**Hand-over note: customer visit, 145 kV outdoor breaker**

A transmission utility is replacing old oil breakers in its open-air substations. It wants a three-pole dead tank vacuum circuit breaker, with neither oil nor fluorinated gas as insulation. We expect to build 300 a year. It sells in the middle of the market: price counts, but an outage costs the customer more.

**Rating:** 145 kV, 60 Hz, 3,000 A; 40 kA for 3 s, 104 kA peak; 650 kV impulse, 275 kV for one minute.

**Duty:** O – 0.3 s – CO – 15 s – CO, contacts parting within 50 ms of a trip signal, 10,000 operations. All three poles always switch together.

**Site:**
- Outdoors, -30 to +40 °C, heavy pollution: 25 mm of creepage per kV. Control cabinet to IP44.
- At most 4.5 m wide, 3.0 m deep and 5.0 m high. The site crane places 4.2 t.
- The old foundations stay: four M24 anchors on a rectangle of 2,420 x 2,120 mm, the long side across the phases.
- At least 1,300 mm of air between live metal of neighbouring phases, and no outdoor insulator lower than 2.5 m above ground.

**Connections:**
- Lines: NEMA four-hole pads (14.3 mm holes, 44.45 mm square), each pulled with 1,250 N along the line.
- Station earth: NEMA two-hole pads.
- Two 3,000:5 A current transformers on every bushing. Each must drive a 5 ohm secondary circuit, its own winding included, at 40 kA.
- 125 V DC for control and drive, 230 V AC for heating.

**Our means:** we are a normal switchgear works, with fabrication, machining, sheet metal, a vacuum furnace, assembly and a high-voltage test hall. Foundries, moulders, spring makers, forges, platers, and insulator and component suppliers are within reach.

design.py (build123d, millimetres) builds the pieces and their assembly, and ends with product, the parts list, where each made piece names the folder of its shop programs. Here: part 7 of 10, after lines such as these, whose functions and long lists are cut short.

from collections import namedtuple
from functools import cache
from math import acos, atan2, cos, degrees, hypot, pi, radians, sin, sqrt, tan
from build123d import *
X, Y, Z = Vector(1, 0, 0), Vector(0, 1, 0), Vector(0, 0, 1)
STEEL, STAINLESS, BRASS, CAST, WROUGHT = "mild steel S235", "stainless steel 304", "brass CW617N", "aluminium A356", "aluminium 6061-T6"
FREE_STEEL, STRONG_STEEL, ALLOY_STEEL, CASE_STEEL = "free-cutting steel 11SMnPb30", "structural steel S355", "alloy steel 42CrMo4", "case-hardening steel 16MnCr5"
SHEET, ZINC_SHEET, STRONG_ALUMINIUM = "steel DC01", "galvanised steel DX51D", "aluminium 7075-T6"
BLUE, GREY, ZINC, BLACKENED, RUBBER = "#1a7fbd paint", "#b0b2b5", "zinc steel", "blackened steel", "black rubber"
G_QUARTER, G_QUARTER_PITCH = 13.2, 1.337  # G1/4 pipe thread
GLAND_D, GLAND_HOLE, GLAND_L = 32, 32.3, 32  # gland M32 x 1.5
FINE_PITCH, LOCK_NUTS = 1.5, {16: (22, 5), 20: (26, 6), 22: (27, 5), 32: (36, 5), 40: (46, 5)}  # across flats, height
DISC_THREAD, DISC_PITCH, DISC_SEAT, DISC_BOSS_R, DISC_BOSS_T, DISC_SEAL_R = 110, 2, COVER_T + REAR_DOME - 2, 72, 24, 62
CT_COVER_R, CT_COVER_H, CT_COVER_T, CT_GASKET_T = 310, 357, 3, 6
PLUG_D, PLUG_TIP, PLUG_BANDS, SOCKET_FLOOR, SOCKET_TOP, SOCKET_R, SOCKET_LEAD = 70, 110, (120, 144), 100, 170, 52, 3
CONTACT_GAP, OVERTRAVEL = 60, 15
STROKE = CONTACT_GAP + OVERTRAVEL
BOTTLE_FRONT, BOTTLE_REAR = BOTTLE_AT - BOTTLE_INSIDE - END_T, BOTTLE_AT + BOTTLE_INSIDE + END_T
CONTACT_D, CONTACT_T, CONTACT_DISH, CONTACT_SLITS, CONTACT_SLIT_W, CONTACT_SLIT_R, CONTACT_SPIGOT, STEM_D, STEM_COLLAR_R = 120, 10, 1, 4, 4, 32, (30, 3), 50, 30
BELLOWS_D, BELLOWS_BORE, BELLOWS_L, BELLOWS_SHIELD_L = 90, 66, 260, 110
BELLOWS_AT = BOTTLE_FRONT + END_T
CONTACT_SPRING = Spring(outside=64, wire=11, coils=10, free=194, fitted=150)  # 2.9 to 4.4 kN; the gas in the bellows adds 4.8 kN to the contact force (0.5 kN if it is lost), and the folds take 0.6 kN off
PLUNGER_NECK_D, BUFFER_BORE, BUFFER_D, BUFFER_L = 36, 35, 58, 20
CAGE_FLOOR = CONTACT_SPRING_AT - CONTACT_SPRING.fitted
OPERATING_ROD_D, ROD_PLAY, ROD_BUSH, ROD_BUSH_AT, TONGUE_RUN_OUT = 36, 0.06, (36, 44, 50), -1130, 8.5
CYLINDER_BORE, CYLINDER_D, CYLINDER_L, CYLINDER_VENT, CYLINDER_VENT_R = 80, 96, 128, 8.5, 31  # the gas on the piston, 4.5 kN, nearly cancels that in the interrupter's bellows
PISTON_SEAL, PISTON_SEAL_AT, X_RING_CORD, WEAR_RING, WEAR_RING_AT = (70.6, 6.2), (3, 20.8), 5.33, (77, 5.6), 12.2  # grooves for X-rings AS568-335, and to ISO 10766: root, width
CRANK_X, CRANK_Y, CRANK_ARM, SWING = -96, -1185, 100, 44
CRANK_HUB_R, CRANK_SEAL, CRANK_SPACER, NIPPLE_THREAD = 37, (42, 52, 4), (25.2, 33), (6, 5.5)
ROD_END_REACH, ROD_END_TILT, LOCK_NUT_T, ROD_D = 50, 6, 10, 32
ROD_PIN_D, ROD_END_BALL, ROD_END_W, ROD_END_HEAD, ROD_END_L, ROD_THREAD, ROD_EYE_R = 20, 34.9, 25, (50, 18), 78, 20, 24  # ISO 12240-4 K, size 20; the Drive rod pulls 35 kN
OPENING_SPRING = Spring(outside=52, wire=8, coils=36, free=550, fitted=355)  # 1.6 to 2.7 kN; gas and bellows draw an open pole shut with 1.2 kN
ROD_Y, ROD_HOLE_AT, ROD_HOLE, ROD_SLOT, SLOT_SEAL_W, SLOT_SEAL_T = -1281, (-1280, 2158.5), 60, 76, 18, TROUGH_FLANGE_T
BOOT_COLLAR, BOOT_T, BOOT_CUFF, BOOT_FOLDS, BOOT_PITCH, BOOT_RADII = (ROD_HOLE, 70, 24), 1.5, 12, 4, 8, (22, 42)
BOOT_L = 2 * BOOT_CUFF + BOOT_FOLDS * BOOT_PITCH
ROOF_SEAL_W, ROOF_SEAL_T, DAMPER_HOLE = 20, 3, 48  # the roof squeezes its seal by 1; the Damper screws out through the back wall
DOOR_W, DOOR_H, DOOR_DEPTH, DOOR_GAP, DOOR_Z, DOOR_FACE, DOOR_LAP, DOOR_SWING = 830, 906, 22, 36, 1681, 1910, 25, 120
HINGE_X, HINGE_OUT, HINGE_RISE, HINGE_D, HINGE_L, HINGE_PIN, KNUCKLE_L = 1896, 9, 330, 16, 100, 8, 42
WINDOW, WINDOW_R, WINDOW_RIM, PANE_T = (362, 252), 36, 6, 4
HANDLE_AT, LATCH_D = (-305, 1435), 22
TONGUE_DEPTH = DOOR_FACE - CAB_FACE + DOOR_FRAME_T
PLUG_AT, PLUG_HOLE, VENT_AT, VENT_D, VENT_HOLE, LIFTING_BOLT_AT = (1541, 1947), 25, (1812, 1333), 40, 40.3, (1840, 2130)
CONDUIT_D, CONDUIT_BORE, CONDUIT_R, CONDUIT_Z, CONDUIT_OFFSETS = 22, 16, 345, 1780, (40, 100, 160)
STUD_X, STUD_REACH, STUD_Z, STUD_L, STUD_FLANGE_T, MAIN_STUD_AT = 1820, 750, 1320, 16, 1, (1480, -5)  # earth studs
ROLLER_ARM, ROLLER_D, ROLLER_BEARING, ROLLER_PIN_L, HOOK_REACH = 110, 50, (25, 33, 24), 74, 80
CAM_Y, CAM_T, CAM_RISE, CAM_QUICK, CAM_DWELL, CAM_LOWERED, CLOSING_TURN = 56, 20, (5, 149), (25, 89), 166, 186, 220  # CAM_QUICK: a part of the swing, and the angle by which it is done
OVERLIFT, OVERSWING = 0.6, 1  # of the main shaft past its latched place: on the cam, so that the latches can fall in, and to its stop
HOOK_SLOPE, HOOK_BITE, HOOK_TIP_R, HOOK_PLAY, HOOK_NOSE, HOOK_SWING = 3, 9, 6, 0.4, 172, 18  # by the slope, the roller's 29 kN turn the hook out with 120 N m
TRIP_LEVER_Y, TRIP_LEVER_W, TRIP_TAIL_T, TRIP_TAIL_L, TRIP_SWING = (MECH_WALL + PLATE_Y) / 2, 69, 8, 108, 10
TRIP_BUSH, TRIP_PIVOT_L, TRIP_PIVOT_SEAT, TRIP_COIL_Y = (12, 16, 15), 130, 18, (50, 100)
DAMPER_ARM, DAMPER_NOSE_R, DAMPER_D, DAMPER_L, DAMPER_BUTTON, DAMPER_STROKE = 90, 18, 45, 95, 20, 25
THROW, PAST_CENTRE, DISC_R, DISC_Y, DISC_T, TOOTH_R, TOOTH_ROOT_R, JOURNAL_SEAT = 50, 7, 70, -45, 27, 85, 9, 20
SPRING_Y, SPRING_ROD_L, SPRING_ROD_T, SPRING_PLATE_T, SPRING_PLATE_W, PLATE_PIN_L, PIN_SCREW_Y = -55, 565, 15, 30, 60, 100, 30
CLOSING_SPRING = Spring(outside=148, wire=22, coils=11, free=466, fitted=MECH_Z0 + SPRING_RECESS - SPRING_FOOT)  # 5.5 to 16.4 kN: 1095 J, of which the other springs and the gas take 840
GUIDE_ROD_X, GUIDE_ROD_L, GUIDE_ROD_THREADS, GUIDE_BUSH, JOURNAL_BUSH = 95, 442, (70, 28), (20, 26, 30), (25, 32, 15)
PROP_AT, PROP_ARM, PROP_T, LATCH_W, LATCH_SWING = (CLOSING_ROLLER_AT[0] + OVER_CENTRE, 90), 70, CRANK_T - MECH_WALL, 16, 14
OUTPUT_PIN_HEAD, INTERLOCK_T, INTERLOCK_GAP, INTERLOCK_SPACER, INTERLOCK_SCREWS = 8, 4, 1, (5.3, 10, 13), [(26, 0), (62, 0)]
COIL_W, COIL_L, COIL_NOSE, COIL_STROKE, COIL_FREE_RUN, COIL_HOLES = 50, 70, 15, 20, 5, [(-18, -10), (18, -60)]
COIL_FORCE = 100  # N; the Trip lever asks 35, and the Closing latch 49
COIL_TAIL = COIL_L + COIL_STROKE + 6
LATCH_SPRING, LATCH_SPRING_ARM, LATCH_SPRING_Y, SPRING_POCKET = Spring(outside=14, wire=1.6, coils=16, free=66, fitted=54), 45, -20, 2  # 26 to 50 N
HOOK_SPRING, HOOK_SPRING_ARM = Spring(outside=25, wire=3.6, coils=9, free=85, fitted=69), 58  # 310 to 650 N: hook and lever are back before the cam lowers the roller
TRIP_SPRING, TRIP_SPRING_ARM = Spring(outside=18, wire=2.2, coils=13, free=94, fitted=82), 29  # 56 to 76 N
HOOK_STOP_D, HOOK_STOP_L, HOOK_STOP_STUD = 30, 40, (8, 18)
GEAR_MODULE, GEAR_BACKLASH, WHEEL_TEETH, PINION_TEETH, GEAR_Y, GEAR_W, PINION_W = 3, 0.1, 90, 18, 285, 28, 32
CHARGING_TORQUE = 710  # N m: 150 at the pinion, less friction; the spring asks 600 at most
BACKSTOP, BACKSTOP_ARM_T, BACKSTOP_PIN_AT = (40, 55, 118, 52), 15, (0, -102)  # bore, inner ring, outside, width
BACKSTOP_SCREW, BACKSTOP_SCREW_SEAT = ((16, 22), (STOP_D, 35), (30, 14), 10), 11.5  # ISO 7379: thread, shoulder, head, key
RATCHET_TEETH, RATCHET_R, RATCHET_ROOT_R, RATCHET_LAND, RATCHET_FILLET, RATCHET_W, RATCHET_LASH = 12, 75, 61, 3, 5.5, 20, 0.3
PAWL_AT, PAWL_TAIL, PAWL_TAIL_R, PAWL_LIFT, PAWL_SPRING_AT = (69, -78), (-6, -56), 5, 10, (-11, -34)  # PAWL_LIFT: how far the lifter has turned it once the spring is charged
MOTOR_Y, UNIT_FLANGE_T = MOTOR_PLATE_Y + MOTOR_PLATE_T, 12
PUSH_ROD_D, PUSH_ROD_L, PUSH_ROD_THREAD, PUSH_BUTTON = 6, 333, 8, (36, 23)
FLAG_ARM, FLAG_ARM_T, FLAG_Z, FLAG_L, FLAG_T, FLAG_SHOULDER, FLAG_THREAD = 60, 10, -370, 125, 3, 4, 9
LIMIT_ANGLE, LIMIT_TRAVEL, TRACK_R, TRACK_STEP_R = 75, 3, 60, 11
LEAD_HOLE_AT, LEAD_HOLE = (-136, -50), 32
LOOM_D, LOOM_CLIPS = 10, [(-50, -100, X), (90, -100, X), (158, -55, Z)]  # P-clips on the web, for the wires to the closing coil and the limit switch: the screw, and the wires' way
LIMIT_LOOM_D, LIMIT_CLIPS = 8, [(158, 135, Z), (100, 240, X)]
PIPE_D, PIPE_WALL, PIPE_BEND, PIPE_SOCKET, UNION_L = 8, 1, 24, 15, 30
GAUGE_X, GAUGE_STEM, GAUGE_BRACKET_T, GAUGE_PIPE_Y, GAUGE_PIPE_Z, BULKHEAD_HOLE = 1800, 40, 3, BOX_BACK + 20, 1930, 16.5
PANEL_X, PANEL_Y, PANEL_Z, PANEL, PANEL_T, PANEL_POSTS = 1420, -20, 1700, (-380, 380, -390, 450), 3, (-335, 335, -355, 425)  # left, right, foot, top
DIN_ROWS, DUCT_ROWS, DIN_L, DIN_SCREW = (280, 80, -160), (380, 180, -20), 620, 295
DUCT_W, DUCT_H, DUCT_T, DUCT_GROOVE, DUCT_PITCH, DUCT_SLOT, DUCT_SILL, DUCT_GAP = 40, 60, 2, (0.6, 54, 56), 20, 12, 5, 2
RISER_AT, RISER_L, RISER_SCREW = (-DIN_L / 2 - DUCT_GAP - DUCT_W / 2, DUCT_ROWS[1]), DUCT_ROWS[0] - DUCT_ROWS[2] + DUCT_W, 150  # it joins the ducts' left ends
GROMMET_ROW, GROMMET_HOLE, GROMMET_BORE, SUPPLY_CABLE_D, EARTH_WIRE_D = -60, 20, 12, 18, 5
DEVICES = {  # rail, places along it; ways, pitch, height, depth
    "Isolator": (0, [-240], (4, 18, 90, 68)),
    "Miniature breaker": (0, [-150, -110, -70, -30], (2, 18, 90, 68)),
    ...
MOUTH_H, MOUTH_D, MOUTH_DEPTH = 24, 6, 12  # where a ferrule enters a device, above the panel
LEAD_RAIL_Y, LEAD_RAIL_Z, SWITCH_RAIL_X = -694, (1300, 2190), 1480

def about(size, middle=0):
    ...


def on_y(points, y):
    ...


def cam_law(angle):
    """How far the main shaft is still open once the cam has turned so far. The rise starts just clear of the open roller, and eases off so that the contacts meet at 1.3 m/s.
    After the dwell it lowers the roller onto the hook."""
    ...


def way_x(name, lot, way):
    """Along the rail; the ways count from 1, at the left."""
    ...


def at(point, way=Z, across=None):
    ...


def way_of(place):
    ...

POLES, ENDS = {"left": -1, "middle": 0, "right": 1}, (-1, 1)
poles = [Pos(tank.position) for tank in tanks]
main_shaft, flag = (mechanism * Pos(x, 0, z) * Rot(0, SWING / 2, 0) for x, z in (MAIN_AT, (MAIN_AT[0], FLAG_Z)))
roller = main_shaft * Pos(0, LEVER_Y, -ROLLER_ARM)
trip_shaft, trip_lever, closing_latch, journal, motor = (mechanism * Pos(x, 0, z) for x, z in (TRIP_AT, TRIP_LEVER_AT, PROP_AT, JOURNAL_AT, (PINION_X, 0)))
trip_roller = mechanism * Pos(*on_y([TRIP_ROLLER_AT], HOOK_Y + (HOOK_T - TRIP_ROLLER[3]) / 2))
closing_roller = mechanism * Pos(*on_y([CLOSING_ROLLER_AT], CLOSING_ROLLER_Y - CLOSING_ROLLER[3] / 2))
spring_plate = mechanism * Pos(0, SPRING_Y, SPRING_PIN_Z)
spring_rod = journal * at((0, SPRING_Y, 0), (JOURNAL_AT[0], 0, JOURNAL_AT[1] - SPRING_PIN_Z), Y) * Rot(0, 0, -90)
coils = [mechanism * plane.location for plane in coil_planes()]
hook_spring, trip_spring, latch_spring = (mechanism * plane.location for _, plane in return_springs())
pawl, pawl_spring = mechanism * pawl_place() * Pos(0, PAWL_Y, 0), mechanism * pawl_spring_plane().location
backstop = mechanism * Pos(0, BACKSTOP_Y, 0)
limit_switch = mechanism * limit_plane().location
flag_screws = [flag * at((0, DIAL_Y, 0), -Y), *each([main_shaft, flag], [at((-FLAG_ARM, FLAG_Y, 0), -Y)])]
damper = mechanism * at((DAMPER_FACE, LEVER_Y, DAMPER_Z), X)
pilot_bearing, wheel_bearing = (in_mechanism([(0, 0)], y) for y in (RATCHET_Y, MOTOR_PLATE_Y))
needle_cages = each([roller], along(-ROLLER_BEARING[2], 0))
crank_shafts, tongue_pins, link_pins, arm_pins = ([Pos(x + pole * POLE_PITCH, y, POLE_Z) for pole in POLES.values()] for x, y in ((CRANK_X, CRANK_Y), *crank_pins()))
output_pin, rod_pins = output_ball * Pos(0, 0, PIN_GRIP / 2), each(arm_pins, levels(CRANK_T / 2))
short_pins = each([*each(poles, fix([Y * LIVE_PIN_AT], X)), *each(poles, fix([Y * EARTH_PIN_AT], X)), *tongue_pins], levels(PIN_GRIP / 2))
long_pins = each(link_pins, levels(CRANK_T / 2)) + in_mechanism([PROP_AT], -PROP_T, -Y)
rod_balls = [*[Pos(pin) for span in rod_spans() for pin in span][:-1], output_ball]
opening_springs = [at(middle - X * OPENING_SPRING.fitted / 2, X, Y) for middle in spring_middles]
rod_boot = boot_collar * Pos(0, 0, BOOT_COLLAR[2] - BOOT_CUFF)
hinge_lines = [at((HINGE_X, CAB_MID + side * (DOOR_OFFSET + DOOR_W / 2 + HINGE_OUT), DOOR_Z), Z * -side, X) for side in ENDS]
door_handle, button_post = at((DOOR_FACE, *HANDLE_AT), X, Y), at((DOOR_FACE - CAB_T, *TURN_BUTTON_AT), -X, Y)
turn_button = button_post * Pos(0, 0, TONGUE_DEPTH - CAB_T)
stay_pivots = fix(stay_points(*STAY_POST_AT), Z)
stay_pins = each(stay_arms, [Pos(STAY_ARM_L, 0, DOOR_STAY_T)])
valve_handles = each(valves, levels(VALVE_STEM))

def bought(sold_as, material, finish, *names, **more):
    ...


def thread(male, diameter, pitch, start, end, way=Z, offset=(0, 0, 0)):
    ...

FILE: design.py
def bought_units():
    gas_thread, bush = thread(True, G_QUARTER, G_QUARTER_PITCH, 0, -12), "bronze bush ISO 4379 {} x {} x {}".format
    hinge = f"weld-on hinge {HINGE_L} x {HINGE_D}"
    motor_unit, coil_unit = "worm gear motor 125 V DC 500 W, 150 N m at 20 rpm, with suppression chokes and capacitors", f"push solenoid 125 V DC 300 W, cone pole, {COIL_FORCE} N, stroke {COIL_STROKE}, with return spring"
    damper_unit, limit_unit = "hydraulic shock absorber M45 x 1.5, stroke 25, for 600 J or more, with return spring", "roller plunger limit switch 125 V DC 3 A, one make and one break contact, with return spring"
    rod_end_unit, valve_unit, handle_unit = "heavy-duty rod end ISO 12240-4 K, M20 x 1.5 male, for 90 kN or more", "ball valve G1/4 PN 25 with 8 mm compression elbow", "quarter-turn T-handle latch for a padlock"
    return {
        **bought(motor_unit, "aluminium A380", "dark grey paint", "Motor case", grams=10500), **bought(motor_unit, "steel C45", "steel", "Motor shaft", grams=700),
        **bought(coil_unit, STEEL, "black paint", "Solenoid", grams=950),
        **bought(coil_unit, STEEL, "steel", "Solenoid plunger", grams=90, threads=thread(False, PUSH_ROD_D, 1, -COIL_TAIL, PUSH_ROD_THREAD - COIL_TAIL)),
        **bought(damper_unit, STEEL, BLACKENED, "Damper", grams=950, threads=thread(True, DAMPER_D, FINE_PITCH, 0, -DAMPER_L)), **bought(damper_unit, "steel C45", "steel", "Damper rod", grams=220),
        **bought(limit_unit, "PBT-GF30 V0", "black plastic", "Limit switch", grams=70),
        **bought(limit_unit, STAINLESS, "steel", "Limit plunger", grams=10),
        **bought("rotary auxiliary switch, 20 contacts, 125 V DC 10 A", "PBT-GF30 V0", "dark grey plastic", "Auxiliary switch", "Auxiliary rotor"),
        **bought("sealed sprag backstop with torque arm RSBW 40, keyed, 1295 N m", "bearing steel 100Cr6", "steel", "Backstop hub", "Backstop case"),
        **bought("needle roller and cage assembly K {} x {} x {}".format(*ROLLER_BEARING), "bearing steel 100Cr6", "steel", "Needle cage"),
        **bought(bush(*ROD_BUSH), "bronze CuSn12", "bronze", "Rod bush"), **bought(bush(*GUIDE_BUSH), "bronze CuSn12", "bronze", "Guide bush"),
        **bought(bush(*JOURNAL_BUSH), "bronze CuSn12", "bronze", "Journal bush"), **bought(bush(*TRIP_BUSH), "bronze CuSn12", "bronze", "Trip bush"),
        **bought("lip sealing ring G {} x {} x {}".format(*CRANK_SEAL), "rubber NBR", RUBBER, "Crank seal"),
        **bought("grease nipple DIN 71412 A, M6 x 1", STAINLESS, "stainless steel", "Grease nipple", threads=thread(True, NIPPLE_THREAD[0], 1, 0, -NIPPLE_THREAD[1])),
        **bought(f"X-ring gas seal AS568-335, 69.22 x {X_RING_CORD}, EPDM 80 Shore A", "rubber EPDM", RUBBER, "Piston seal"),
        **bought(f"split wear ring ISO 10766 for bore {CYLINDER_BORE}", "PTFE", "dark grey plastic", "Wear ring", flexible=True),
        **bought(f"polyurethane buffer ring {BUFFER_BORE} x {BUFFER_D}, 95 Shore A", "TPU", "#c0281e plastic", "Contact buffer"),
        **bought(f"polyurethane buffer {HOOK_STOP_D} x {HOOK_STOP_L} with an M8 stud", "TPU", "#c0281e plastic", "Hook stop", threads=thread(True, HOOK_STOP_STUD[0], 1.25, 0, -HOOK_STOP_STUD[1])),
        **bought(f"folding boot {BOOT_COLLAR[1]} to {ROD_D}, stroke 80, with two ear clamps", "rubber EPDM", RUBBER, "Rod boot"),
        **bought("spacer sleeve {} x {} x {}".format(*INTERLOCK_SPACER), FREE_STEEL, ZINC, "Interlock spacer"),
        **bought(rod_end_unit, "steel C45", ZINC, "Rod end", threads=thread(True, ROD_THREAD, FINE_PITCH, 31, ROD_END_L, X)), **bought(rod_end_unit, "bearing steel 100Cr6", "steel", "Rod end ball"),
        **bought("shoulder screw 8 x 4, M6", STAINLESS, "stainless steel", "Flag screw", "Stay screw", "Button screw", threads=thread(True, 6, 1, 0, -FLAG_THREAD)),
        **bought("shoulder screw ISO 7379 20 x 35, M16", ALLOY_STEEL, BLACKENED, "Backstop screw", threads=thread(True, 16, 2, 0, -BACKSTOP_SCREW[0][1])),
        **bought(f"louvred contact band for a {PLUG_D} mm pin, silvered", "beryllium copper", "silver", "Plug band", flexible=True),
        **bought(f"louvred contact band for a {STEM_D} mm stem, silvered", "beryllium copper", "silver", "Stem band", flexible=True),
        **bought("zirconium getter ring on stainless strip", STAINLESS, "dark grey paint", "Getter"),
        **bought(f"rupture disc DN 100, 13 bar, in a holder M{DISC_THREAD} x {DISC_PITCH} with baffle cap", STAINLESS, "stainless steel", "Rupture disc", threads=thread(True, DISC_THREAD, DISC_PITCH, 0, -20)),
        **bought("bag of molecular sieve, 250 g", "felt", "white plastic", "Desiccant bag", grams=250),
        **bought("compression union 8 mm, G1/4", BRASS, "brass", "Union", threads=gas_thread),
        **bought("compression bulkhead union 8 mm", BRASS, "brass", "Bulkhead union", threads=thread(True, 16, FINE_PITCH, 0, -UNION_L)),
        **bought(valve_unit, BRASS, "brass", "Valve", threads=gas_thread), **bought(valve_unit, BRASS, "dark grey paint", "Valve handle"),
        **bought("self-sealing filling coupling DN 8, G1/4, with cap", BRASS, "brass", "Filling coupling", threads=gas_thread),
        **bought("gas density monitor 0 to 12 bar, contacts 125 V DC", STAINLESS, "stainless steel", "Density monitor", grams=1100, threads=thread(True, 20, FINE_PITCH, 0, GAUGE_STEM)),
        **bought("conduit gland M32 x 1.5", BRASS, "nickel", "CT gland", "Gland", threads=thread(True, GLAND_D, FINE_PITCH, 0, -12)),
        **bought(f"cable gland M32 x 1.5 for {SUPPLY_CABLE_D} mm", BRASS, "nickel", "Cable gland", threads=thread(True, GLAND_D, FINE_PITCH, 0, -12)),
        **bought(f"P-clip DIN 3016, {CONDUIT_D} mm", STAINLESS, "stainless steel", "Conduit clip", flexible=True),
        **bought(f"P-clip DIN 3016, {PIPE_D} mm", STAINLESS, "stainless steel", "Pipe clip", flexible=True),
        **bought(f"P-clip DIN 3016, {LOOM_D} mm", STAINLESS, "stainless steel", "Loom clip", flexible=True),
        **bought(f"P-clip DIN 3016, {LIMIT_LOOM_D} mm", STAINLESS, "stainless steel", "Limit clip", flexible=True),
        **bought(f"grommet {GROMMET_BORE} x {GROMMET_HOLE}", "rubber EPDM", RUBBER, "CT grommet", "Panel grommet"),
        **bought(f"slit push-in cable bush {LOOM_D} x {LEAD_HOLE}", "rubber EPDM", RUBBER, "Lead bush"),
        **bought(f"blanking cap {PLUG_HOLE}", "rubber EPDM", RUBBER, "Blanking plug"), **bought(f"sealing plug {DAMPER_HOLE}", "rubber EPDM", RUBBER, "Damper plug"),
        **bought(f"{hinge}, frame half", STEEL, BLUE, "Hinge leaf"), **bought(f"{hinge}, door half", STEEL, BLUE, "Hinge knuckle"),
        **bought(f"headed hinge pin {HINGE_PIN} x {HINGE_L}", STAINLESS, "stainless steel", "Hinge pin"),
        **bought(handle_unit, "zinc", "black paint", "Latch case", threads=thread(True, LATCH_D, FINE_PITCH, 0, 1 - TONGUE_DEPTH)), **bought(handle_unit, "zinc", "black paint", "Door handle"),
        **bought(handle_unit, STEEL, ZINC, "Latch tongue"),
        **bought("self-adhesive EPDM foam door seal", "foam", RUBBER, "Door seal"),
        **bought(f"self-adhesive EPDM foam strip {ROOF_SEAL_W} x {ROOF_SEAL_T}", "foam", RUBBER, "Roof seal"),
        **bought(f"self-adhesive EPDM foam strip {SLOT_SEAL_W} x {SLOT_SEAL_T}", "foam", RUBBER, "Slot seal"),
        **bought("glazing rubber for 2 mm sheet and a 4 mm pane", "rubber EPDM", RUBBER, "Window rubber"),
        **bought(f"EPDM edge channel for {CT_COVER_T} mm sheet", "rubber EPDM", RUBBER, "CT gasket"),
        **bought(f"toughened glass pane {PANE_T} mm", "glass", "clear", "Pane"),
        **bought("hooded breather vent M40 x 1.5", "ASA", "white plastic", "Vent", threads=thread(True, VENT_D, FINE_PITCH, 0, -12)),
        **bought(f"earthing weld stud M6 x {STUD_L}, flange 13", STEEL, "copper", "Earth stud", threads=thread(True, 6, 1, STUD_FLANGE_T, STUD_L)),
        **bought("angled ring lug M6, 6 mm2", "copper ETP", "tin", "Ring lug"),
        **bought("DIN rail 35 x 7.5", ZINC_SHEET, ZINC, "DIN rail"),
        **bought(f"slotted wiring duct {DUCT_W} x {DUCT_H}", "PVC", "grey plastic", "Duct"), **bought(f"wiring duct cover {DUCT_W}", "PVC", "grey plastic", "Duct cover", flexible=True),
        **bought(f"slotted wiring duct {DUCT_W} x {DUCT_H}, with fingers broken out", "PVC", "grey plastic", "Lead duct"),
        **bought(f"slotted wiring duct {DUCT_W} x {DUCT_H}, cut to {RISER_L}", "PVC", "grey plastic", "Riser duct"),
        **bought(f"wiring duct cover {DUCT_W}, cut to {RISER_L}", "PVC", "grey plastic", "Riser cover", flexible=True),
        **bought("self-limiting PTC cabinet heater 230 V 100 W with thermal fuse", "aluminium 6063-T6", "aluminium", "Heater", grams=500),
        **bought("4-way barrier terminal block 600 V 30 A", "bakelite", "black plastic", "CT block", grams=110),
        **{name: {"bought": sold_as, "material": "PA6 V0", "finish": "light grey plastic", "grams": grams} for name, sold_as, grams in (
            ("Isolator", "4-pole switch-disconnector 250 V 32 A", 320),
            ("Miniature breaker", "2-pole miniature circuit breaker 250 V AC/DC 10 A", 250),
            ("Motor contactor", "DC contactor 125 V 16 A", 480),
            ("Control relay", "control relay 125 V DC, 2 make and 2 break contacts", 180),
            ("Control switch", "trip and close control switch 125 V DC 10 A", 200),
            ("Operation counter", "impulse counter 125 V DC 2 W", 90),
            ("Thermostat", "cabinet thermostat 230 V 10 A", 60),
            ("Control terminals", "terminal strip, 40 ways of 6 mm2, two of them earth terminals", 560),
            ("Supply terminals", "terminal strip, 12 ways of 16 mm2, four of them earth terminals", 400),
            ("CT terminals", "shorting terminal strip, 16 ways of 10 mm2", 620))},
    }


# Joins


def numbered(piece, count, lot=0):
    """The names of the first, or a later, lot of so many copies."""
    return [f"{piece}-{lot * count + n + 1}" for n in range(count)]


def named(lot, *pieces):
    """One copy of each piece."""
    return [f"{piece}-{lot + 1}" for piece in pieces]


def join(kind, base, names):
    return [[base, name, kind] for name in names]


def join_lots(kind, base, lots, *pieces, count=1):
    """Each copy of the base takes so many copies of each piece."""
    return [pair for lot, name in enumerate(numbered(base, lots)) for piece in pieces for pair in join(kind, name, numbered(piece, count, lot))]


def frame_joins():
    """All are MIG fillet welds."""
    members = {"Post-1": ["Front beam-1", "Rail-1", "Tie-1", "Girder-1", "Stay-1", "Stay-2"],
               "Mechanism post-1": ["Front beam-1", "Rail-1", "Cabinet tie-1", "Girder-2", "Cabinet rail-1", "Post sleeve-17", "Post sleeve-18"],
               "Post-2": ["Rear beam-1", "Rail-2", "Cabinet tie-1", "Girder-2", "Cabinet rail-1"],
               "Post-3": ["Rear beam-1", "Rail-2", "Tie-1", "Girder-1", "Stay-1", "Stay-2"]}
    return [
        *[pair for lot, (post, names) in enumerate(members.items()) for pair in join("weld", post, names + named(lot, "Knee", "Post cap", "Hoist lug") + numbered("Post sleeve", 4, lot))],
        *join("weld", "Front beam-1", ["Knee-1", "Knee-2", "Valve post-1"]), *join("weld", "Rear beam-1", ["Knee-3", "Knee-4"]), ["Valve post-1", "Rail-1", "weld"],
        *join_lots("weld", "Leg", 4, "Foot"), ["Earth pad-1", "Leg-1", "weld"], ["Earth pad-2", "Leg-3", "weld"], ["Trough flange-1", "Linkage trough-1", "weld"],
        *join("weld", "Thrust bar-1", named(0, "Linkage trough", "Trough flange")), ["Trough end-1", "Linkage trough-1", "weld"], *join_lots("weld", "Bearer", 2, "Saddle", count=3),
        *join("weld", "Bearer-1", [*numbered("Girder", 2), "Earth block-1", "Pipe hanger-3"]), *join("weld", "Front beam-1", numbered("Pipe hanger", 2)), *join_lots("weld", "Conduit carrier", 2, "Conduit post"),
    ]

def pole_joins():
    """The interrupter is vacuum-brazed; the pistons and the conductors are TIG welded; tubes and rods are bonded with epoxy; the threads in the moving train have anaerobic locker."""
    return [
        *join_lots("braze", "Shield ring", 3, "Ceramic", "Centre shield", count=2),
        *[pair for lot in range(3) for end, plate in enumerate(named(lot, "Moving end plate", "Fixed end plate")) for pair in join("braze", plate, named(2 * lot + end, "Ceramic", "End shield"))],
        *join_lots("braze", "Fixed stem", 3, "Fixed end plate"), *join_lots("braze", "Moving stem", 3, "Stem insert", "Bellows shield"),
        *[[stem, coil, "braze"] for lot in range(3) for stem, coil in zip(named(lot, "Moving stem", "Fixed stem"), numbered("Field coil", 2, lot))],
        *join_lots("braze", "Field coil", 6, "Contact", "Contact support"),
        *join_lots("glue", "Spring plunger", 3, "Stem insert"), *join_lots("glue", "Spring cage", 3, "Cage cap", "Cage tail"),
        *join_lots("braze", "Moving end plate", 3, "Interrupter bellows"), *join_lots("braze", "Fixed end plate", 3, "Getter"),
        *join_lots("press", "Stem guide", 3, "Moving end plate", "Guide key"), *join_lots("snap", "Moving housing", 3, "Stem band", count=2),
        *join_lots("overmould", "Post insulator", 3, "Insulator insert", count=2),
        *join_lots("glue", "Support tube", 3, "Support flange", count=2), *join_lots("glue", "Insulating rod", 3, "Rod fitting", count=2),
        *join_lots("weld", "Operating rod", 3, "Seal piston"), *join_lots("snap", "Seal piston", 3, "Piston seal", count=2), *join_lots("snap", "Seal piston", 3, "Wear ring"),
        *join_lots("press", "Spring plunger", 3, "Contact buffer"), *[[shield, fitting, "press"] for shield, fitting in zip(numbered("Rod shield", 3), numbered("Rod fitting", 6)[::2])],
        *join_lots("press", "Crank housing", 3, "Rod bush"), *join_lots("glue", "Crank housing", 3, "Nose seal"),
        *join_lots("overmould", "Insulator tube", 6, "Sheds"), *join_lots("glue", "Insulator tube", 6, "Base flange", "Top flange"),
        *join_lots("weld", "Conductor", 6, "Terminal", "Conductor plug"), *join_lots("snap", "Conductor plug", 6, "Plug band", count=2),
        *join_lots("linked", "CT core", 12, "CT winding"), *join_lots("snap", "CT cover", 6, "CT grommet", count=2), *join_lots("snap", "CT cover", 6, "CT gasket"),
        *join_lots("weld", "CT box", 6, "CT cover"), *join_lots("weld", "CT box", 6, "CT box side", count=2), *join_lots("weld", "CT bridge", 6, "CT box side", count=2),
        *join_lots("press", "CT box", 6, "Clinch nut", count=4),
    ]


def drive_joins():
    return [
        *[pair for pin, lots in PINS.items() for pair in join_lots("snap", pin, lots, f"{pin} circlip")],
        *join_lots("snap", "Crank shaft", 3, "Crank circlip"), *join_lots("press", "Bell crank", 3, "Crank bearing outer", "Crank seal", count=2),
        *[[collar, rod, "weld"] for collar, rod in zip(numbered("Spring collar", 3), CONNECTING_RODS)],
        ["Boot collar-1", "Cabinet shell-1", "weld"], ["Rod boot-1", "Boot collar-1", "crimp"], ["Slot seal-1", "Cabinet shell-1", "glue"], ["Damper plug-1", "Trough flange-1", "press"],
        *join("press", "Mechanism housing-1", named(0, "Main bearing outer", "Cam bearing outer", "Trip bearing outer", "Closing stop", "Trip pivot")),
        *join("press", "Mechanism housing-1", numbered("Plate dowel", 2)), ["Lead bush-1", "Mechanism housing-1", "press"],
        *join("press", "Bearing plate-1", named(0, "Rear main bearing outer", "Rear cam bearing outer", "Rear trip bearing outer", "Pawl lifter")), ["Wheel bearing outer-1", "Motor plate-1", "press"],
        *join("press", "Main shaft-1", MAIN_SHAFT_RINGS), ["Output circlip-1", "Main shaft-1", "snap"],
        *join("press", "Cam shaft-1", [*CAM_SHAFT_RINGS, *named(0, "Cam", "Closing crank", "Flywheel")]),
        ["Crank journal-1", "Closing crank-1", "press"], ["Journal circlip-1", "Crank journal-1", "snap"], ["Journal bush-1", "Spring rod-1", "press"],
        *join("press", "Spring plate-1", numbered("Guide bush", 2)),
        *join("press", "Trip shaft-1", [*TRIP_SHAFT_RINGS, "Trip hook-1"]), ["Trip circlip-1", "Trip shaft-1", "snap"],
        *join("press", "Trip lever-1", [*numbered("Trip bush", 2), "Trip roller pin-1"]), ["Closing roller pin-1", "Closing latch-1", "press"],
        *join("press", "Charging wheel-1", WHEEL_RINGS), ["Pinion circlip-1", "Motor shaft-1", "snap"],
    ]


def device_names():
    return [[copy for name, (rail, places, _) in DEVICES.items() if rail == row for copy in numbered(name, len(places))] for row in range(len(DIN_ROWS))]


def cabinet_joins():
    """The sheet is MIG welded; the pipes are held by the ferrules of their fittings."""
    return [
        *join("weld", "Cabinet shell-1", ["Cabinet floor-1", "Door frame-1", "Duct post-1", "Switch rail-1", "Coil rail-1", "Earth block-2", *numbered("Lifting boss", 2), *numbered("Cabinet pad", 6), *numbered("Panel post", 4)]),
        *join("weld", "Cabinet floor-1", ["Door frame-1", "Mullion-1", "Gauge bracket-1", "Crank holster-1", "Spring guard-1", "Station rail-1", *numbered("Stay post", 2), *numbered("Earth stud", 5)[2:]]),
        *join("weld", "Lead rail-1", ["Switch rail-1", "Gauge bracket-1"]), ["Mullion-1", "Door frame-1", "weld"], ["Roof seal-1", "Cabinet roof-1", "glue"], *join_lots("weld", "Door frame", 1, "Hinge leaf", "Rim rail", "Rim stile", count=4), *join_lots("press", "Hinge leaf", 4, "Hinge pin"),
        *[pair for lot, leaf in enumerate(DOORS) for pair in join("weld", leaf, numbered("Hinge knuckle", 2, lot) + named(lot, "Stay rail", "Earth stud")) + join("glue", leaf, named(lot, "Door seal"))],
        ["Button post-1", "Left door-1", "weld"], ["Hand crank-1", "Crank socket-1", "weld"], ["Crank socket-1", "Cabinet floor-1", "rests"], ["Blanking plug-1", "Cabinet shell-1", "snap"],
        *[[rubber, sheet, "snap"] for rubber, sheet in zip(numbered("Window rubber", 3), [*DOORS, "Cabinet shell-1"])], *join_lots("snap", "Window rubber", 3, "Pane"),
        *[pair for rail, names in zip(numbered("DIN rail", 3), device_names()) for pair in join("snap", rail, names)],
        *join_lots("snap", "Duct", len(DUCT_ROWS), "Duct cover"), ["Lead duct-1", "Duct cover-4", "snap"], ["Riser duct-1", "Riser cover-1", "snap"], *join("snap", "Control panel-1", numbered("Panel grommet", 6)),
        *[pair for lot, tube in enumerate(POLE_PIPES) for pair in join("crimp", tube, named(lot, "Union", "Valve"))],
        *join("crimp", "Cabinet pipe-1", ["Union-4", "Bulkhead union-1"]), *join("crimp", "Gauge pipe-1", ["Bulkhead union-1", "Density monitor-1"]),
    ]


CONNECTING_RODS, DOORS, POLE_PIPES = ["Pole rod-1", "Pole rod-2", "Drive rod-1"], named(0, "Left door", "Right door"), named(0, "Left pipe", "Middle pipe", "Right pipe")
MAIN_SHAFT_RINGS, TRIP_SHAFT_RINGS = named(0, "Main bearing inner", "Rear main bearing inner"), named(0, "Trip bearing inner", "Rear trip bearing inner")
CAM_SHAFT_RINGS, WHEEL_RINGS = named(0, "Cam bearing inner", "Rear cam bearing inner", "Pilot bearing inner"), named(0, "Pilot bearing outer", "Wheel bearing inner")
PINS = {"Short pin": len(short_pins), "Long pin": len(long_pins), "Rod pin": len(rod_pins), "Output pin": 1, "Pawl pin": 1}


# Motion


def joint(kind, name, on, place, axis, span=None, **more):
    """The joint has the name of the body that it moves."""
    return {"name": name, "type": kind, "on": on, "moves": name, "at": place.position, "axis": axis, **({"range": span} if span else {}), **more}


def loop(first, second, place, axis, **more):
    return {"between": [first, second], "at": place.position, "axis": axis, **more}


def stop(name, value, *between):
    return {"joint": name, "at": value, "between": between}


def follower(name, toward, *between):
    return {"joint": name, "between": between, "toward": toward}


def spring(copy, place, length, foot_on, top_on):
    return {"copy": copy, "from": [foot_on, place.position], "to": [top_on, place.position + way_of(place) * length]}


def pinned(pin, *lots):
    return [name for lot in lots for name in named(lot, pin, f"{pin} circlip")]


def pole_motion(lot, side):
    """The connecting rod turns the bell crank, whose links pull the operating rod. After the overtravel, the cage's cap takes the contact along."""
    crank, link, rod, contact, coupler, valve = (f"{side} {body}" for body in ("crank", "link", "operating rod", "contact", "connecting rod", "valve"))
    on_axis = lambda station: poles[lot] * at(Y * station, Y)
    start, end = rod_balls[2 * lot : 2 * lot + 2]
    if side == "right":
        coupling = joint("ball", coupler, "main shaft", end, X, {"tilt": about(2 * ROD_END_TILT), "lean": (-SWING, OVERSWING), "turn": about(2 * ROD_END_TILT)}), loop(coupler, crank, start, Z, type="ball")
    else:
        coupling = joint("hinge", coupler, f"{list(POLES)[lot + 1]} crank", end, Z, (-OVERSWING, SWING)), loop(coupler, crank, start, Z)
    return {
        "bodies": {
            crank: [*named(lot, "Bell crank", "Grease nipple"), *numbered("Crank bearing outer", 2, lot), *numbered("Crank seal", 2, lot), *pinned("Long pin", lot), *pinned("Rod pin", lot),
                    f"Rod end ball-{2 * lot + 1}", f"Rod end ball-{2 * lot}" if lot else "Rod spacer-1"],
            link: [*numbered("Crank link", 2, lot), *named(lot, "Pin spacer")],
            rod: [*named(lot, "Operating rod", "Seal piston", "Wear ring", "Insulating rod", "Rod shield", "Cage tail", "Spring cage", "Cage cap", "Contact spring"), *numbered("Rod fitting", 2, lot),
                  *numbered("Piston seal", 2, lot), *pinned("Short pin", lot, lot + 3, lot + 6)],
            contact: [*named(lot, "Moving stem", "Stem insert", "Bellows shield", "Spring plunger", "Contact buffer"), *named(2 * lot, "Field coil", "Contact support", "Contact")],
            coupler: [CONNECTING_RODS[lot], *named(lot, "Spring collar"), *numbered("Rod end", 2, lot), *numbered("Rod nut", 2, lot)],
            valve: named(lot, "Valve handle"),
        },
        "joints": [
            joint("hinge", crank, "frame", crank_shafts[lot], -Z, (-OVERSWING, SWING)), coupling[0], joint("hinge", link, crank, link_pins[lot], Z, (-2 * OVERSWING, SWING)),
            joint("slide", rod, "frame", on_axis(ROD_BUSH_AT), -Y, (-2, STROKE)), joint("slide", contact, "frame", on_axis(BOTTLE_FRONT), -Y, (0, CONTACT_GAP)),
            joint("hinge", valve, "frame", valve_handles[lot], Y, (0, 90), holds_by=named(lot, "Valve", "Valve handle")),
        ],
        "loops": [coupling[1], loop(link, rod, tongue_pins[lot], Z)],
        "stops": [stop(contact, 0, *numbered("Contact", 2, lot))],
        "followers": [follower(contact, -1, *named(lot, "Contact buffer", "Cage cap"))],
        "springs": [
            spring(f"Contact spring-{lot + 1}", on_axis(CAGE_FLOOR), CONTACT_SPRING.fitted, rod, contact),
            spring(f"Opening spring-{lot + 1}", opening_springs[lot], OPENING_SPRING.fitted, coupler, "frame"),
            spring(f"Interrupter bellows-{lot + 1}", on_axis(BELLOWS_AT), BELLOWS_L, "frame", contact),
            *[spring("Rod boot-1", rod_boot, BOOT_L, "frame", coupler)] * (side == "right"),
        ],
    }


def mechanism_motion():
    """The wheel's ratchet drives the cam shaft by the flywheel's pawl, until the lifter takes that off past dead centre. The cam drives the main shaft through its roller."""
    plungers, needles = ("trip plunger", "second trip plunger", "closing plunger"), ("front needles", "rear needles")
    units = [named(lot, "Solenoid", "Solenoid plunger") for lot in range(3)]
    opened = {"trip plunger": COIL_STROKE, "main shaft": SWING}
    released = {"closing plunger": COIL_STROKE, "main shaft": -OVERSWING}  # it is the cam's lobe that lifts the main shaft off its hook
    return {
        "bodies": {
            "main shaft": [*named(0, "Main shaft", "Main lever", "Output lever", "Output circlip", "Roller pin", "Set screw", "Auxiliary rotor"),
                           *MAIN_SHAFT_RINGS, *pinned("Output pin", 0), "Rod end ball-6", "Flag screw-2"],
            "roller": ["Roller-1"], **{name: named(lot, "Needle cage") for lot, name in enumerate(needles)},
            "charging wheel": ["Charging wheel-1", *WHEEL_RINGS],
            "pinion": named(0, "Motor shaft", "Pinion", "Pinion key", "Pinion circlip"),
            "cam shaft": [*named(0, "Cam shaft", "Cam", "Cam key", "Closing crank", "Crank key", "Crank journal", "Journal circlip", "Backstop hub", "Flywheel", "Flywheel key"),
                          *CAM_SHAFT_RINGS, *pinned("Pawl pin", 0), "Latch spring-2"],
            "pawl": ["Charging pawl-1"], "backstop": ["Backstop case-1"],
            "spring rod": named(0, "Spring rod", "Journal bush"),
            "spring plate": [*named(0, "Spring plate", "Plate pin", "Charge pointer", "Pointer screw"), *numbered("Guide bush", 2), "Set screw-2"],
            "trip latch": [*named(0, "Trip shaft", "Trip hook", "Trip circlip"), *TRIP_SHAFT_RINGS],
            "trip lever": [*named(0, "Trip lever", "Trip roller pin", "Trip roller inner"), *numbered("Trip bush", 2)], "trip roller": ["Trip roller-1"],
            "closing latch": [*named(0, "Closing latch", "Closing roller pin", "Closing roller inner", "Interlock arm"), *numbered("Interlock spacer", 2), *numbered("Interlock screw", 2)],
            "closing roller": ["Closing roller-1"],
            **{name: unit[1:] + rod for name, unit, rod in zip(plungers, units, [[], *[named(lot, "Push rod", "Push button") for lot in range(2)]])},
            "damper": ["Damper rod-1"], "limit plunger": ["Limit plunger-1"], "flag": ["Position flag-1", "Flag screw-3", "Flag nut-2"], "flag link": ["Flag link-1"],
        },
        "joints": [
            joint("hinge", "main shaft", "frame", main_shaft, -Y, (-OVERSWING, SWING), after={"trip plunger": COIL_STROKE}, holds_by=["Trip hook-1", "Roller-1"]),
            joint("hinge", "roller", "main shaft", roller, Y),
            *[joint("hinge", name, "main shaft", cage, Y) for name, cage in zip(needles, needle_cages)],
            joint("hinge", "charging wheel", "frame", wheel_bearing[0], -Y, after=released),
            joint("hinge", "pinion", "frame", motor * Pos(0, MOTOR_Y, 0), -Y),
            joint("hinge", "cam shaft", "charging wheel", pilot_bearing[0], -Y, after=released, holds_by=["Closing roller-1", "Closing crank-1"]),
            joint("hinge", "pawl", "cam shaft", pawl, Y, (-PAWL_LIFT - 3, PAWL_LIFT)),
            joint("hinge", "backstop", "cam shaft", backstop, Y),
            joint("hinge", "spring rod", "cam shaft", spring_rod, Y),
            joint("slide", "spring plate", "frame", spring_plate, -Z, (-1, 2 * THROW)),
            joint("hinge", "trip latch", "frame", trip_shaft, Y, (0, HOOK_SWING)),
            joint("hinge", "trip lever", "frame", trip_lever, Y, (0, TRIP_SWING)), joint("hinge", "trip roller", "trip lever", trip_roller, Y),
            joint("hinge", "closing latch", "frame", closing_latch, -Y, (0, LATCH_SWING)), joint("hinge", "closing roller", "closing latch", closing_roller, Y),
            *[joint("slide", name, "frame", coil, way_of(coil), (0, COIL_STROKE), **first) for name, coil, first in zip(plungers, coils, ({}, {}, {"after": opened}))],
            joint("slide", "damper", "frame", damper, -X, (0, DAMPER_STROKE)),
            joint("slide", "limit plunger", "frame", limit_switch, way_of(limit_switch), (0, LIMIT_TRAVEL + 1)),
            joint("hinge", "flag", "frame", flag_screws[0], -Y, (-OVERSWING, SWING)),
            joint("hinge", "flag link", "main shaft", flag_screws[1], Y, (-OVERSWING, SWING)),
        ],
        "loops": [loop("spring rod", "spring plate", spring_plate, Y), loop("flag link", "flag", flag_screws[2], Y),
                  loop("backstop", "frame", backstop * Pos(*on_y([BACKSTOP_PIN_AT], BACKSTOP_ARM_T / 2)), Y)],
        "stops": [stop("main shaft", -OVERSWING, "Main lever-1", "Closing stop-1"), stop("main shaft", SWING, "Main lever-1", "Damper rod-1"), stop("damper", DAMPER_STROKE, "Damper rod-1", "Damper-1"),
                  stop("trip latch", HOOK_SWING, "Trip hook-1", "Hook stop-1"), *[stop(name, end, *unit) for name, unit in zip(plungers, units) for end in (0, COIL_STROKE)]],
        "couples": [{"follows": "pinion", "drive": "charging wheel", "ratio": -WHEEL_TEETH / PINION_TEETH, "between": ["Pinion-1", "Charging wheel-1"]}],
        "followers": [follower("trip latch", -1, "Trip hook-1", "Roller-1"), follower("trip lever", -1, "Trip lever-1", "Solenoid plunger-1", "Solenoid plunger-2"),
                      follower("closing latch", -1, "Closing latch-1", "Solenoid plunger-3"),
                      follower("damper", -1, "Damper rod-1", "Main lever-1"), follower("limit plunger", -1, "Limit plunger-1", "Closing crank-1"),
                      follower("pawl", -1, "Charging pawl-1", "Pawl lifter-1", "Charging wheel-1")],
        "springs": [spring("Closing spring-1", spring_plate * Pos(0, 0, SPRING_PLATE_T / 2), CLOSING_SPRING.fitted, "spring plate", "frame"),
                    spring("Latch spring-2", pawl_spring, LATCH_SPRING.fitted, "pawl", "cam shaft"),
                    spring("Hook spring-1", hook_spring, HOOK_SPRING.fitted, "trip latch", "frame"), spring("Trip spring-1", trip_spring, TRIP_SPRING.fitted, "trip lever", "frame"),
                    spring("Latch spring-1", latch_spring, LATCH_SPRING.fitted, "closing latch", "frame")],
        "drives": [{"joint": "charging wheel", "by": ["Motor case-1", "Motor shaft-1"], "rated": CHARGING_TORQUE, "peak": 2 * CHARGING_TORQUE, "speed": 24, "brake": True},
                   *[{"joint": name, "by": unit, "rated": COIL_FORCE, "peak": 1.5 * COIL_FORCE, "speed": 800, "brake": False} for name, unit in zip(plungers, units)]],
    }


def door_motion(lot, side):
    leaf, stay, latch = (f"{side} {body}" for body in ("door", "stay", "latch"))
    case, turning, place, span = [(numbered("Wave washer", 2) + named(0, "Button post", "Button screw"), ["Turn button-1"], turn_button, None),
                                  (named(0, "Latch case", "Latch nut"), named(0, "Door handle", "Latch tongue"), door_handle, (0, 90))][lot]
    pin = f"Stay screw-{lot + 3}"
    return {
        "bodies": {leaf: [DOORS[lot], *named(lot, "Door seal", "Window rubber", "Pane", "Stay rail", "Earth stud", "Ring lug", "Toothed washer", "Earth nut"), *numbered("Hinge knuckle", 2, lot), *case],
                   stay: [*named(lot, "Stay arm", "Stay nut"), pin], latch: turning},
        "joints": [joint("hinge", leaf, "frame", hinge_lines[lot], Z * ENDS[lot], (0, DOOR_SWING), after={latch: 90}, holds_by="hand"),
                   joint("hinge", stay, "frame", stay_pivots[lot], Z * ENDS[lot], (0, 180)),
                   joint("hinge", latch, leaf, place, X * ENDS[lot], span, holds_by=[case[0], turning[0]])],
        "loops": [loop(leaf, stay, stay_pins[lot], Z, type="slot", along=Y)],
        "stops": [stop(leaf, 0, f"Door seal-{lot + 1}", f"Rim stile-{lot + 2}"), stop(leaf, DOOR_SWING, f"Stay rail-{lot + 1}", pin)],
    }


def motion():
    parts = [mechanism_motion(), *[pole_motion(*pole) for pole in enumerate(POLES)][::-1], door_motion(0, "left"), door_motion(1, "right")]
    return {"bodies": {"frame": ["Post-1"], **{name: body for part in parts for name, body in part["bodies"].items()}},
            **{word: [item for part in parts for item in part.get(word, [])] for word in ("joints", "loops", "stops", "couples", "followers", "springs", "drives")}}


def show():
    move = lambda seconds, values, **more: {"move": values, "seconds": seconds, **more}
    closing, run_on = [], CLOSING_TURN % (360 // RATCHET_TEETH)
    for angle in (*range(10, CAM_DWELL, 10), CLOSING_TURN):
        still_open = min(cam_law(angle) - 0.15, SWING) if angle < CAM_DWELL else 0
        plungers = {"trip plunger": COIL_STROKE * (angle < CAM_DWELL - 10), "closing plunger": COIL_STROKE * max(1 - (angle / 70) ** 2, 0)}
        closing.append(move(0.06, {"charging wheel": 0, "cam shaft": angle, "main shaft": still_open, **plungers}, steady=True))
    return [
        move(0.3, {"right latch": 90}), move(0.6, {"right door": DOOR_SWING, "left latch": 90}), move(0.6, {"left door": DOOR_SWING}),
        move(0.2, {"trip plunger": COIL_STROKE}), move(0.6, {"main shaft": SWING}),
        move(0.2, {"closing plunger": COIL_STROKE}), *closing,
        move(1.5, {"charging wheel": 360 - CLOSING_TURN, "cam shaft": CLOSING_TURN}, steady=True),
        move(0.3, {"charging wheel": 360 - CLOSING_TURN + run_on, "cam shaft": CLOSING_TURN - run_on}, steady=True),
        move(0.5, {"left door": 0}), move(0.5, {"right door": 0, "left latch": 0}), move(0.2, {"right latch": 0}),
    ]


# Wiring. Single cores are fine-stranded and halogen-free, for 600 V and 90 C, and carry their net's name on a sleeve at each end.

CONTROL_WIRE, CT_WIRES, EARTH_WIRE, LOOM_SLEEVE = "1.5 mm2 black", ("4 mm2 black", "4 mm2 white"), "6 mm2 flex green-yellow", "grey sleeve"
MOTOR_AMPS, COIL_AMPS, HEATER_AMPS, RELAY_AMPS = 4, 2.4, 0.45, 0.1
BATTERY_AMPS = MOTOR_AMPS + 2 * COIL_AMPS
PANEL_LAYERS, LOOM_LAYER, MONITOR_LAYER, MOTOR_LAYER = (MOUTH_H, MOUTH_H, 12), 27, 41, 52  # heights in the ducts, above the panel
MOTOR_CABLE_D, MONITOR_CABLE_D, HEATER_CABLE_D, SWITCH_LOOM_D, COIL_LOOM_D = 7.1, 10.2, 7.1, 15, 12
SWITCH_TIES_Z, SWITCH_TIE_X, COIL_TIES_Y = range(1790, 2140, 115), SWITCH_RAIL_X - 15, (-1065, -1115, -1190)
MONITOR_TIES_X, MONITOR_TIES_Z = (1635, 1490), range(1370, 1600, 110)
FIELD_DUCT, MOTOR_STRIP, MONITOR_STRIP, REMOTE_STRIP = 2, -200, -170, 280  # the duct under X1, and where along it each cable's jacket ends
HEATER_LENGTHS, CT_LEAD_LENGTHS = [(88, 103), (78, 145, 130)], (340, 235)
FERRULE_COLLAR, CORNER_CUT, SWEEP_STEP = 5, 4, 50  # what a ferrule, and a bend at a slot, take off the free length; the pitch of the points along a conduit
USED_WAFERS, IN_LEAD_DUCT = 4, {"in": "Lead duct-1"}


def strip_ways(name):
    """The upper side of a terminal strip's way is a, and its lower side b."""
    return [" ".join(f"{way + 1}{side}" for way in range(DEVICES[name][2][0])) for side in "ab"]


TAGS = {  # device, which of its copies; its upper and its lower terminals, from the left
    "Q1": ("Isolator", 0, "2 4 6 8", "1 3 5 7"),
    **{f"F{lot + 1}": ("Miniature breaker", lot, "1 3", "2 4") for lot in range(4)},
    "K1": ("Motor contactor", 0, "A1 1 3 13", "A2 2 4 14"),
    **{f"K{lot + 2}": ("Control relay", lot, "A1 13 21 31 43", "A2 14 22 32 44") for lot in range(3)},
    "S1": ("Control switch", 0, "13 23 33", "14 24 34"),
    "P1": ("Operation counter", 0, "1 2", ""),
    "B1": ("Thermostat", 0, "1", "2"),
    "X1": ("Control terminals", 0, *strip_ways("Control terminals")),
    "X2": ("Supply terminals", 0, *strip_ways("Supply terminals")),
    **{f"X{lot + 3}": ("CT terminals", lot, *strip_ways("CT terminals")) for lot in range(2)},
}
PANEL_NETS = [  # net, the terminals that it loops through, amps, and its wire if not the usual one. Two wires in one terminal share a twin ferrule; earth terminals are joined by their rail.
    ("BAT+", "X2.1a Q1.1", BATTERY_AMPS, "4 mm2 red"), ("BAT-", "X2.2a Q1.3", BATTERY_AMPS, "4 mm2 white"),
    ("DC+", "Q1.2 F1.1 F2.1 F3.1", BATTERY_AMPS, "4 mm2 red"), ("DC-", "Q1.4 F1.3 F2.3 F3.3", BATTERY_AMPS, "4 mm2 white"),
    ("L", "X2.3a Q1.5", 2 * HEATER_AMPS, "4 mm2 brown"), ("N", "X2.4a Q1.7", 2 * HEATER_AMPS, "4 mm2 blue"),
    ("AC L", "Q1.6 F4.1", 2 * HEATER_AMPS, "4 mm2 brown"), ("AC N", "Q1.8 F4.3", 2 * HEATER_AMPS, "4 mm2 blue"),
    ("THERMOSTAT", "F4.2 B1.1", 2 * HEATER_AMPS, "1.5 mm2 brown"), ("HEAT L", "B1.2 X2.6a X2.9a", 2 * HEATER_AMPS, "1.5 mm2 brown"), ("HEAT N", "F4.4 X2.7a X2.10a", 2 * HEATER_AMPS, "1.5 mm2 blue"),
    ("PE", "X2.12a X1.3a", 0, "2.5 mm2 green-yellow"),
    ("PM", "F3.2 K1.1 X1.11a", MOTOR_AMPS), ("NM", "F3.4 K1.3 K1.A2", MOTOR_AMPS), ("M+", "K1.2 X1.1a", MOTOR_AMPS), ("M-", "K1.4 X1.2a", MOTOR_AMPS), ("CHARGE", "X1.12a K1.A1", RELAY_AMPS),
    ("P1", "F1.2 S1.13 S1.23 X1.5a X1.21a X1.29a", COIL_AMPS), ("N1", "F1.4 P1.2 X1.14a X1.15a K2.A2 K3.A2", COIL_AMPS),
    ("P2", "F2.2 S1.33 X1.7a X1.32a", COIL_AMPS), ("N2", "F2.4 X1.16a K4.A2", COIL_AMPS),
    ("CLOSE", "S1.14 X1.19a K2.14 X1.30a K2.22", COIL_AMPS), ("PUMP", "X1.20a K2.13 K2.A1", RELAY_AMPS),
    ("C1", "K2.21 K3.21", COIL_AMPS), ("C2", "K3.22 K4.22", COIL_AMPS), ("C3", "K4.21 X1.13a", COIL_AMPS),
    ("TRIP1", "S1.24 X1.31a K3.32", COIL_AMPS), ("T11", "K3.31 X1.17a", COIL_AMPS), ("TRIP2", "S1.34 X1.33a K4.32", COIL_AMPS), ("T21", "K4.31 X1.18a", COIL_AMPS),
    ("LOCK1", "X1.6a K3.A1", RELAY_AMPS), ("LOCK2", "X1.8a K4.A1", RELAY_AMPS), ("COUNT", "X1.22a P1.1", RELAY_AMPS),
    ("SIGNAL", "X1.9a X1.23a X1.25a X1.34a K4.14 K3.14 K1.14", RELAY_AMPS), ("CLOSED", "X1.24a X1.35a", RELAY_AMPS), ("OPEN", "X1.26a X1.36a", RELAY_AMPS),
    ("LOW GAS", "X1.10a X1.37a", RELAY_AMPS), ("LOCKED1", "K3.13 X1.38a", RELAY_AMPS), ("LOCKED2", "K4.13 X1.39a", RELAY_AMPS), ("DISCHARGED", "K1.13 X1.40a", RELAY_AMPS),
]
MECHANISM_NETS = [  # Y1 and Y2 trip, Y3 closes; S2 is the limit switch, and W1 to W4 are wafers of the auxiliary switch, counted from its free end, each with contacts 1-2 and 3-4
    ("PM", "X1.11b S2.21", RELAY_AMPS), ("CHARGE", "S2.22 X1.12b", RELAY_AMPS),
    ("C3", "X1.13b S2.13", COIL_AMPS), ("C4", "S2.14 W1.1", COIL_AMPS), ("C5", "W1.2 Y3.1", COIL_AMPS), ("N1", "Y3.2 X1.14b", COIL_AMPS),
    ("T11", "X1.17b W2.1", COIL_AMPS), ("T12", "W2.2 Y1.1", COIL_AMPS), ("N1", "Y1.2 X1.15b", COIL_AMPS),
    ("T21", "X1.18b W3.1", COIL_AMPS), ("T22", "W3.2 Y2.1", COIL_AMPS), ("N2", "Y2.2 X1.16b", COIL_AMPS),
    ("CLOSE", "X1.19b W1.3", RELAY_AMPS), ("PUMP", "W1.4 X1.20b", RELAY_AMPS), ("P1", "X1.21b W2.3", RELAY_AMPS), ("COUNT", "W2.4 X1.22b", RELAY_AMPS),
    ("SIGNAL", "X1.23b W4.1", RELAY_AMPS), ("CLOSED", "W4.2 X1.24b", RELAY_AMPS), ("SIGNAL", "X1.25b W4.3", RELAY_AMPS), ("OPEN", "W4.4 X1.26b", RELAY_AMPS),
]
# The cores of the cables, in the order of their ways: net, colour, amps
MOTOR_CORES = [("M+", "black", MOTOR_AMPS), ("M-", "black", MOTOR_AMPS), ("PE", "green-yellow", 0)]
MONITOR_CORES = [("PE", "green-yellow", 0), *[(net, "black", RELAY_AMPS) for net in ("P1", "LOCK1", "P2", "LOCK2", "SIGNAL", "LOW GAS")]]
HEATER_CORES = [("HEAT L", "brown", HEATER_AMPS), ("HEAT N", "blue", HEATER_AMPS), ("PE", "green-yellow", 0)]
BATTERY_CORES = [("BAT+", "red", BATTERY_AMPS), ("BAT-", "white", BATTERY_AMPS)]
MAINS_CORES = [("L", "brown", 2 * HEATER_AMPS), ("N", "blue", 2 * HEATER_AMPS), ("PE", "green-yellow", 0)]
REMOTE_CORES = [*[(net, "black", COIL_AMPS) for net in ("P1", "CLOSE", "TRIP1", "P2", "TRIP2")],
                *[(net, "black", RELAY_AMPS) for net in ("SIGNAL", "CLOSED", "OPEN", "LOW GAS", "LOCKED1", "LOCKED2", "DISCHARGED")]]


def point(frame, *local):
    return (frame * Pos(*local)).position


def on_panel(x, y, height):
    return Vector(PANEL_X + height, PANEL_Y + x, PANEL_Z + y)


def middle(points):
    return sum(points, Vector()) / len(points)


def length_along(*points):
    return round(sum((after - before).length for before, after in zip(points, points[1:])))


def sweep_through(points, first_way, last_way):
    """The points between the ends of a smooth bend."""
    curve = Edge.make_spline(points, [first_way, last_way])
    count = round(curve.length / SWEEP_STEP)
    return [curve @ (k / count) for k in range(1, count)]


def terminal(name):
    """Of one such as X1.5a: its device's copy, the place of its mouth on the panel, and the side that it faces, 1 for up."""
    tag, label = name.split(".")
    device, lot, *rows = TAGS[tag]
    rail, _, (_, _, height, _) = DEVICES[device]
    side, row = next((side, row.split()) for side, row in zip((1, -1), rows) if label in row.split())
    return f"{device}-{lot + 1}", way_x(device, lot, row.index(label) + 1), DIN_ROWS[rail] + side * height / 2, side


def lower_ways(tag, first, count):
    return [f"{tag}.{way}b" for way in range(first, first + count)]
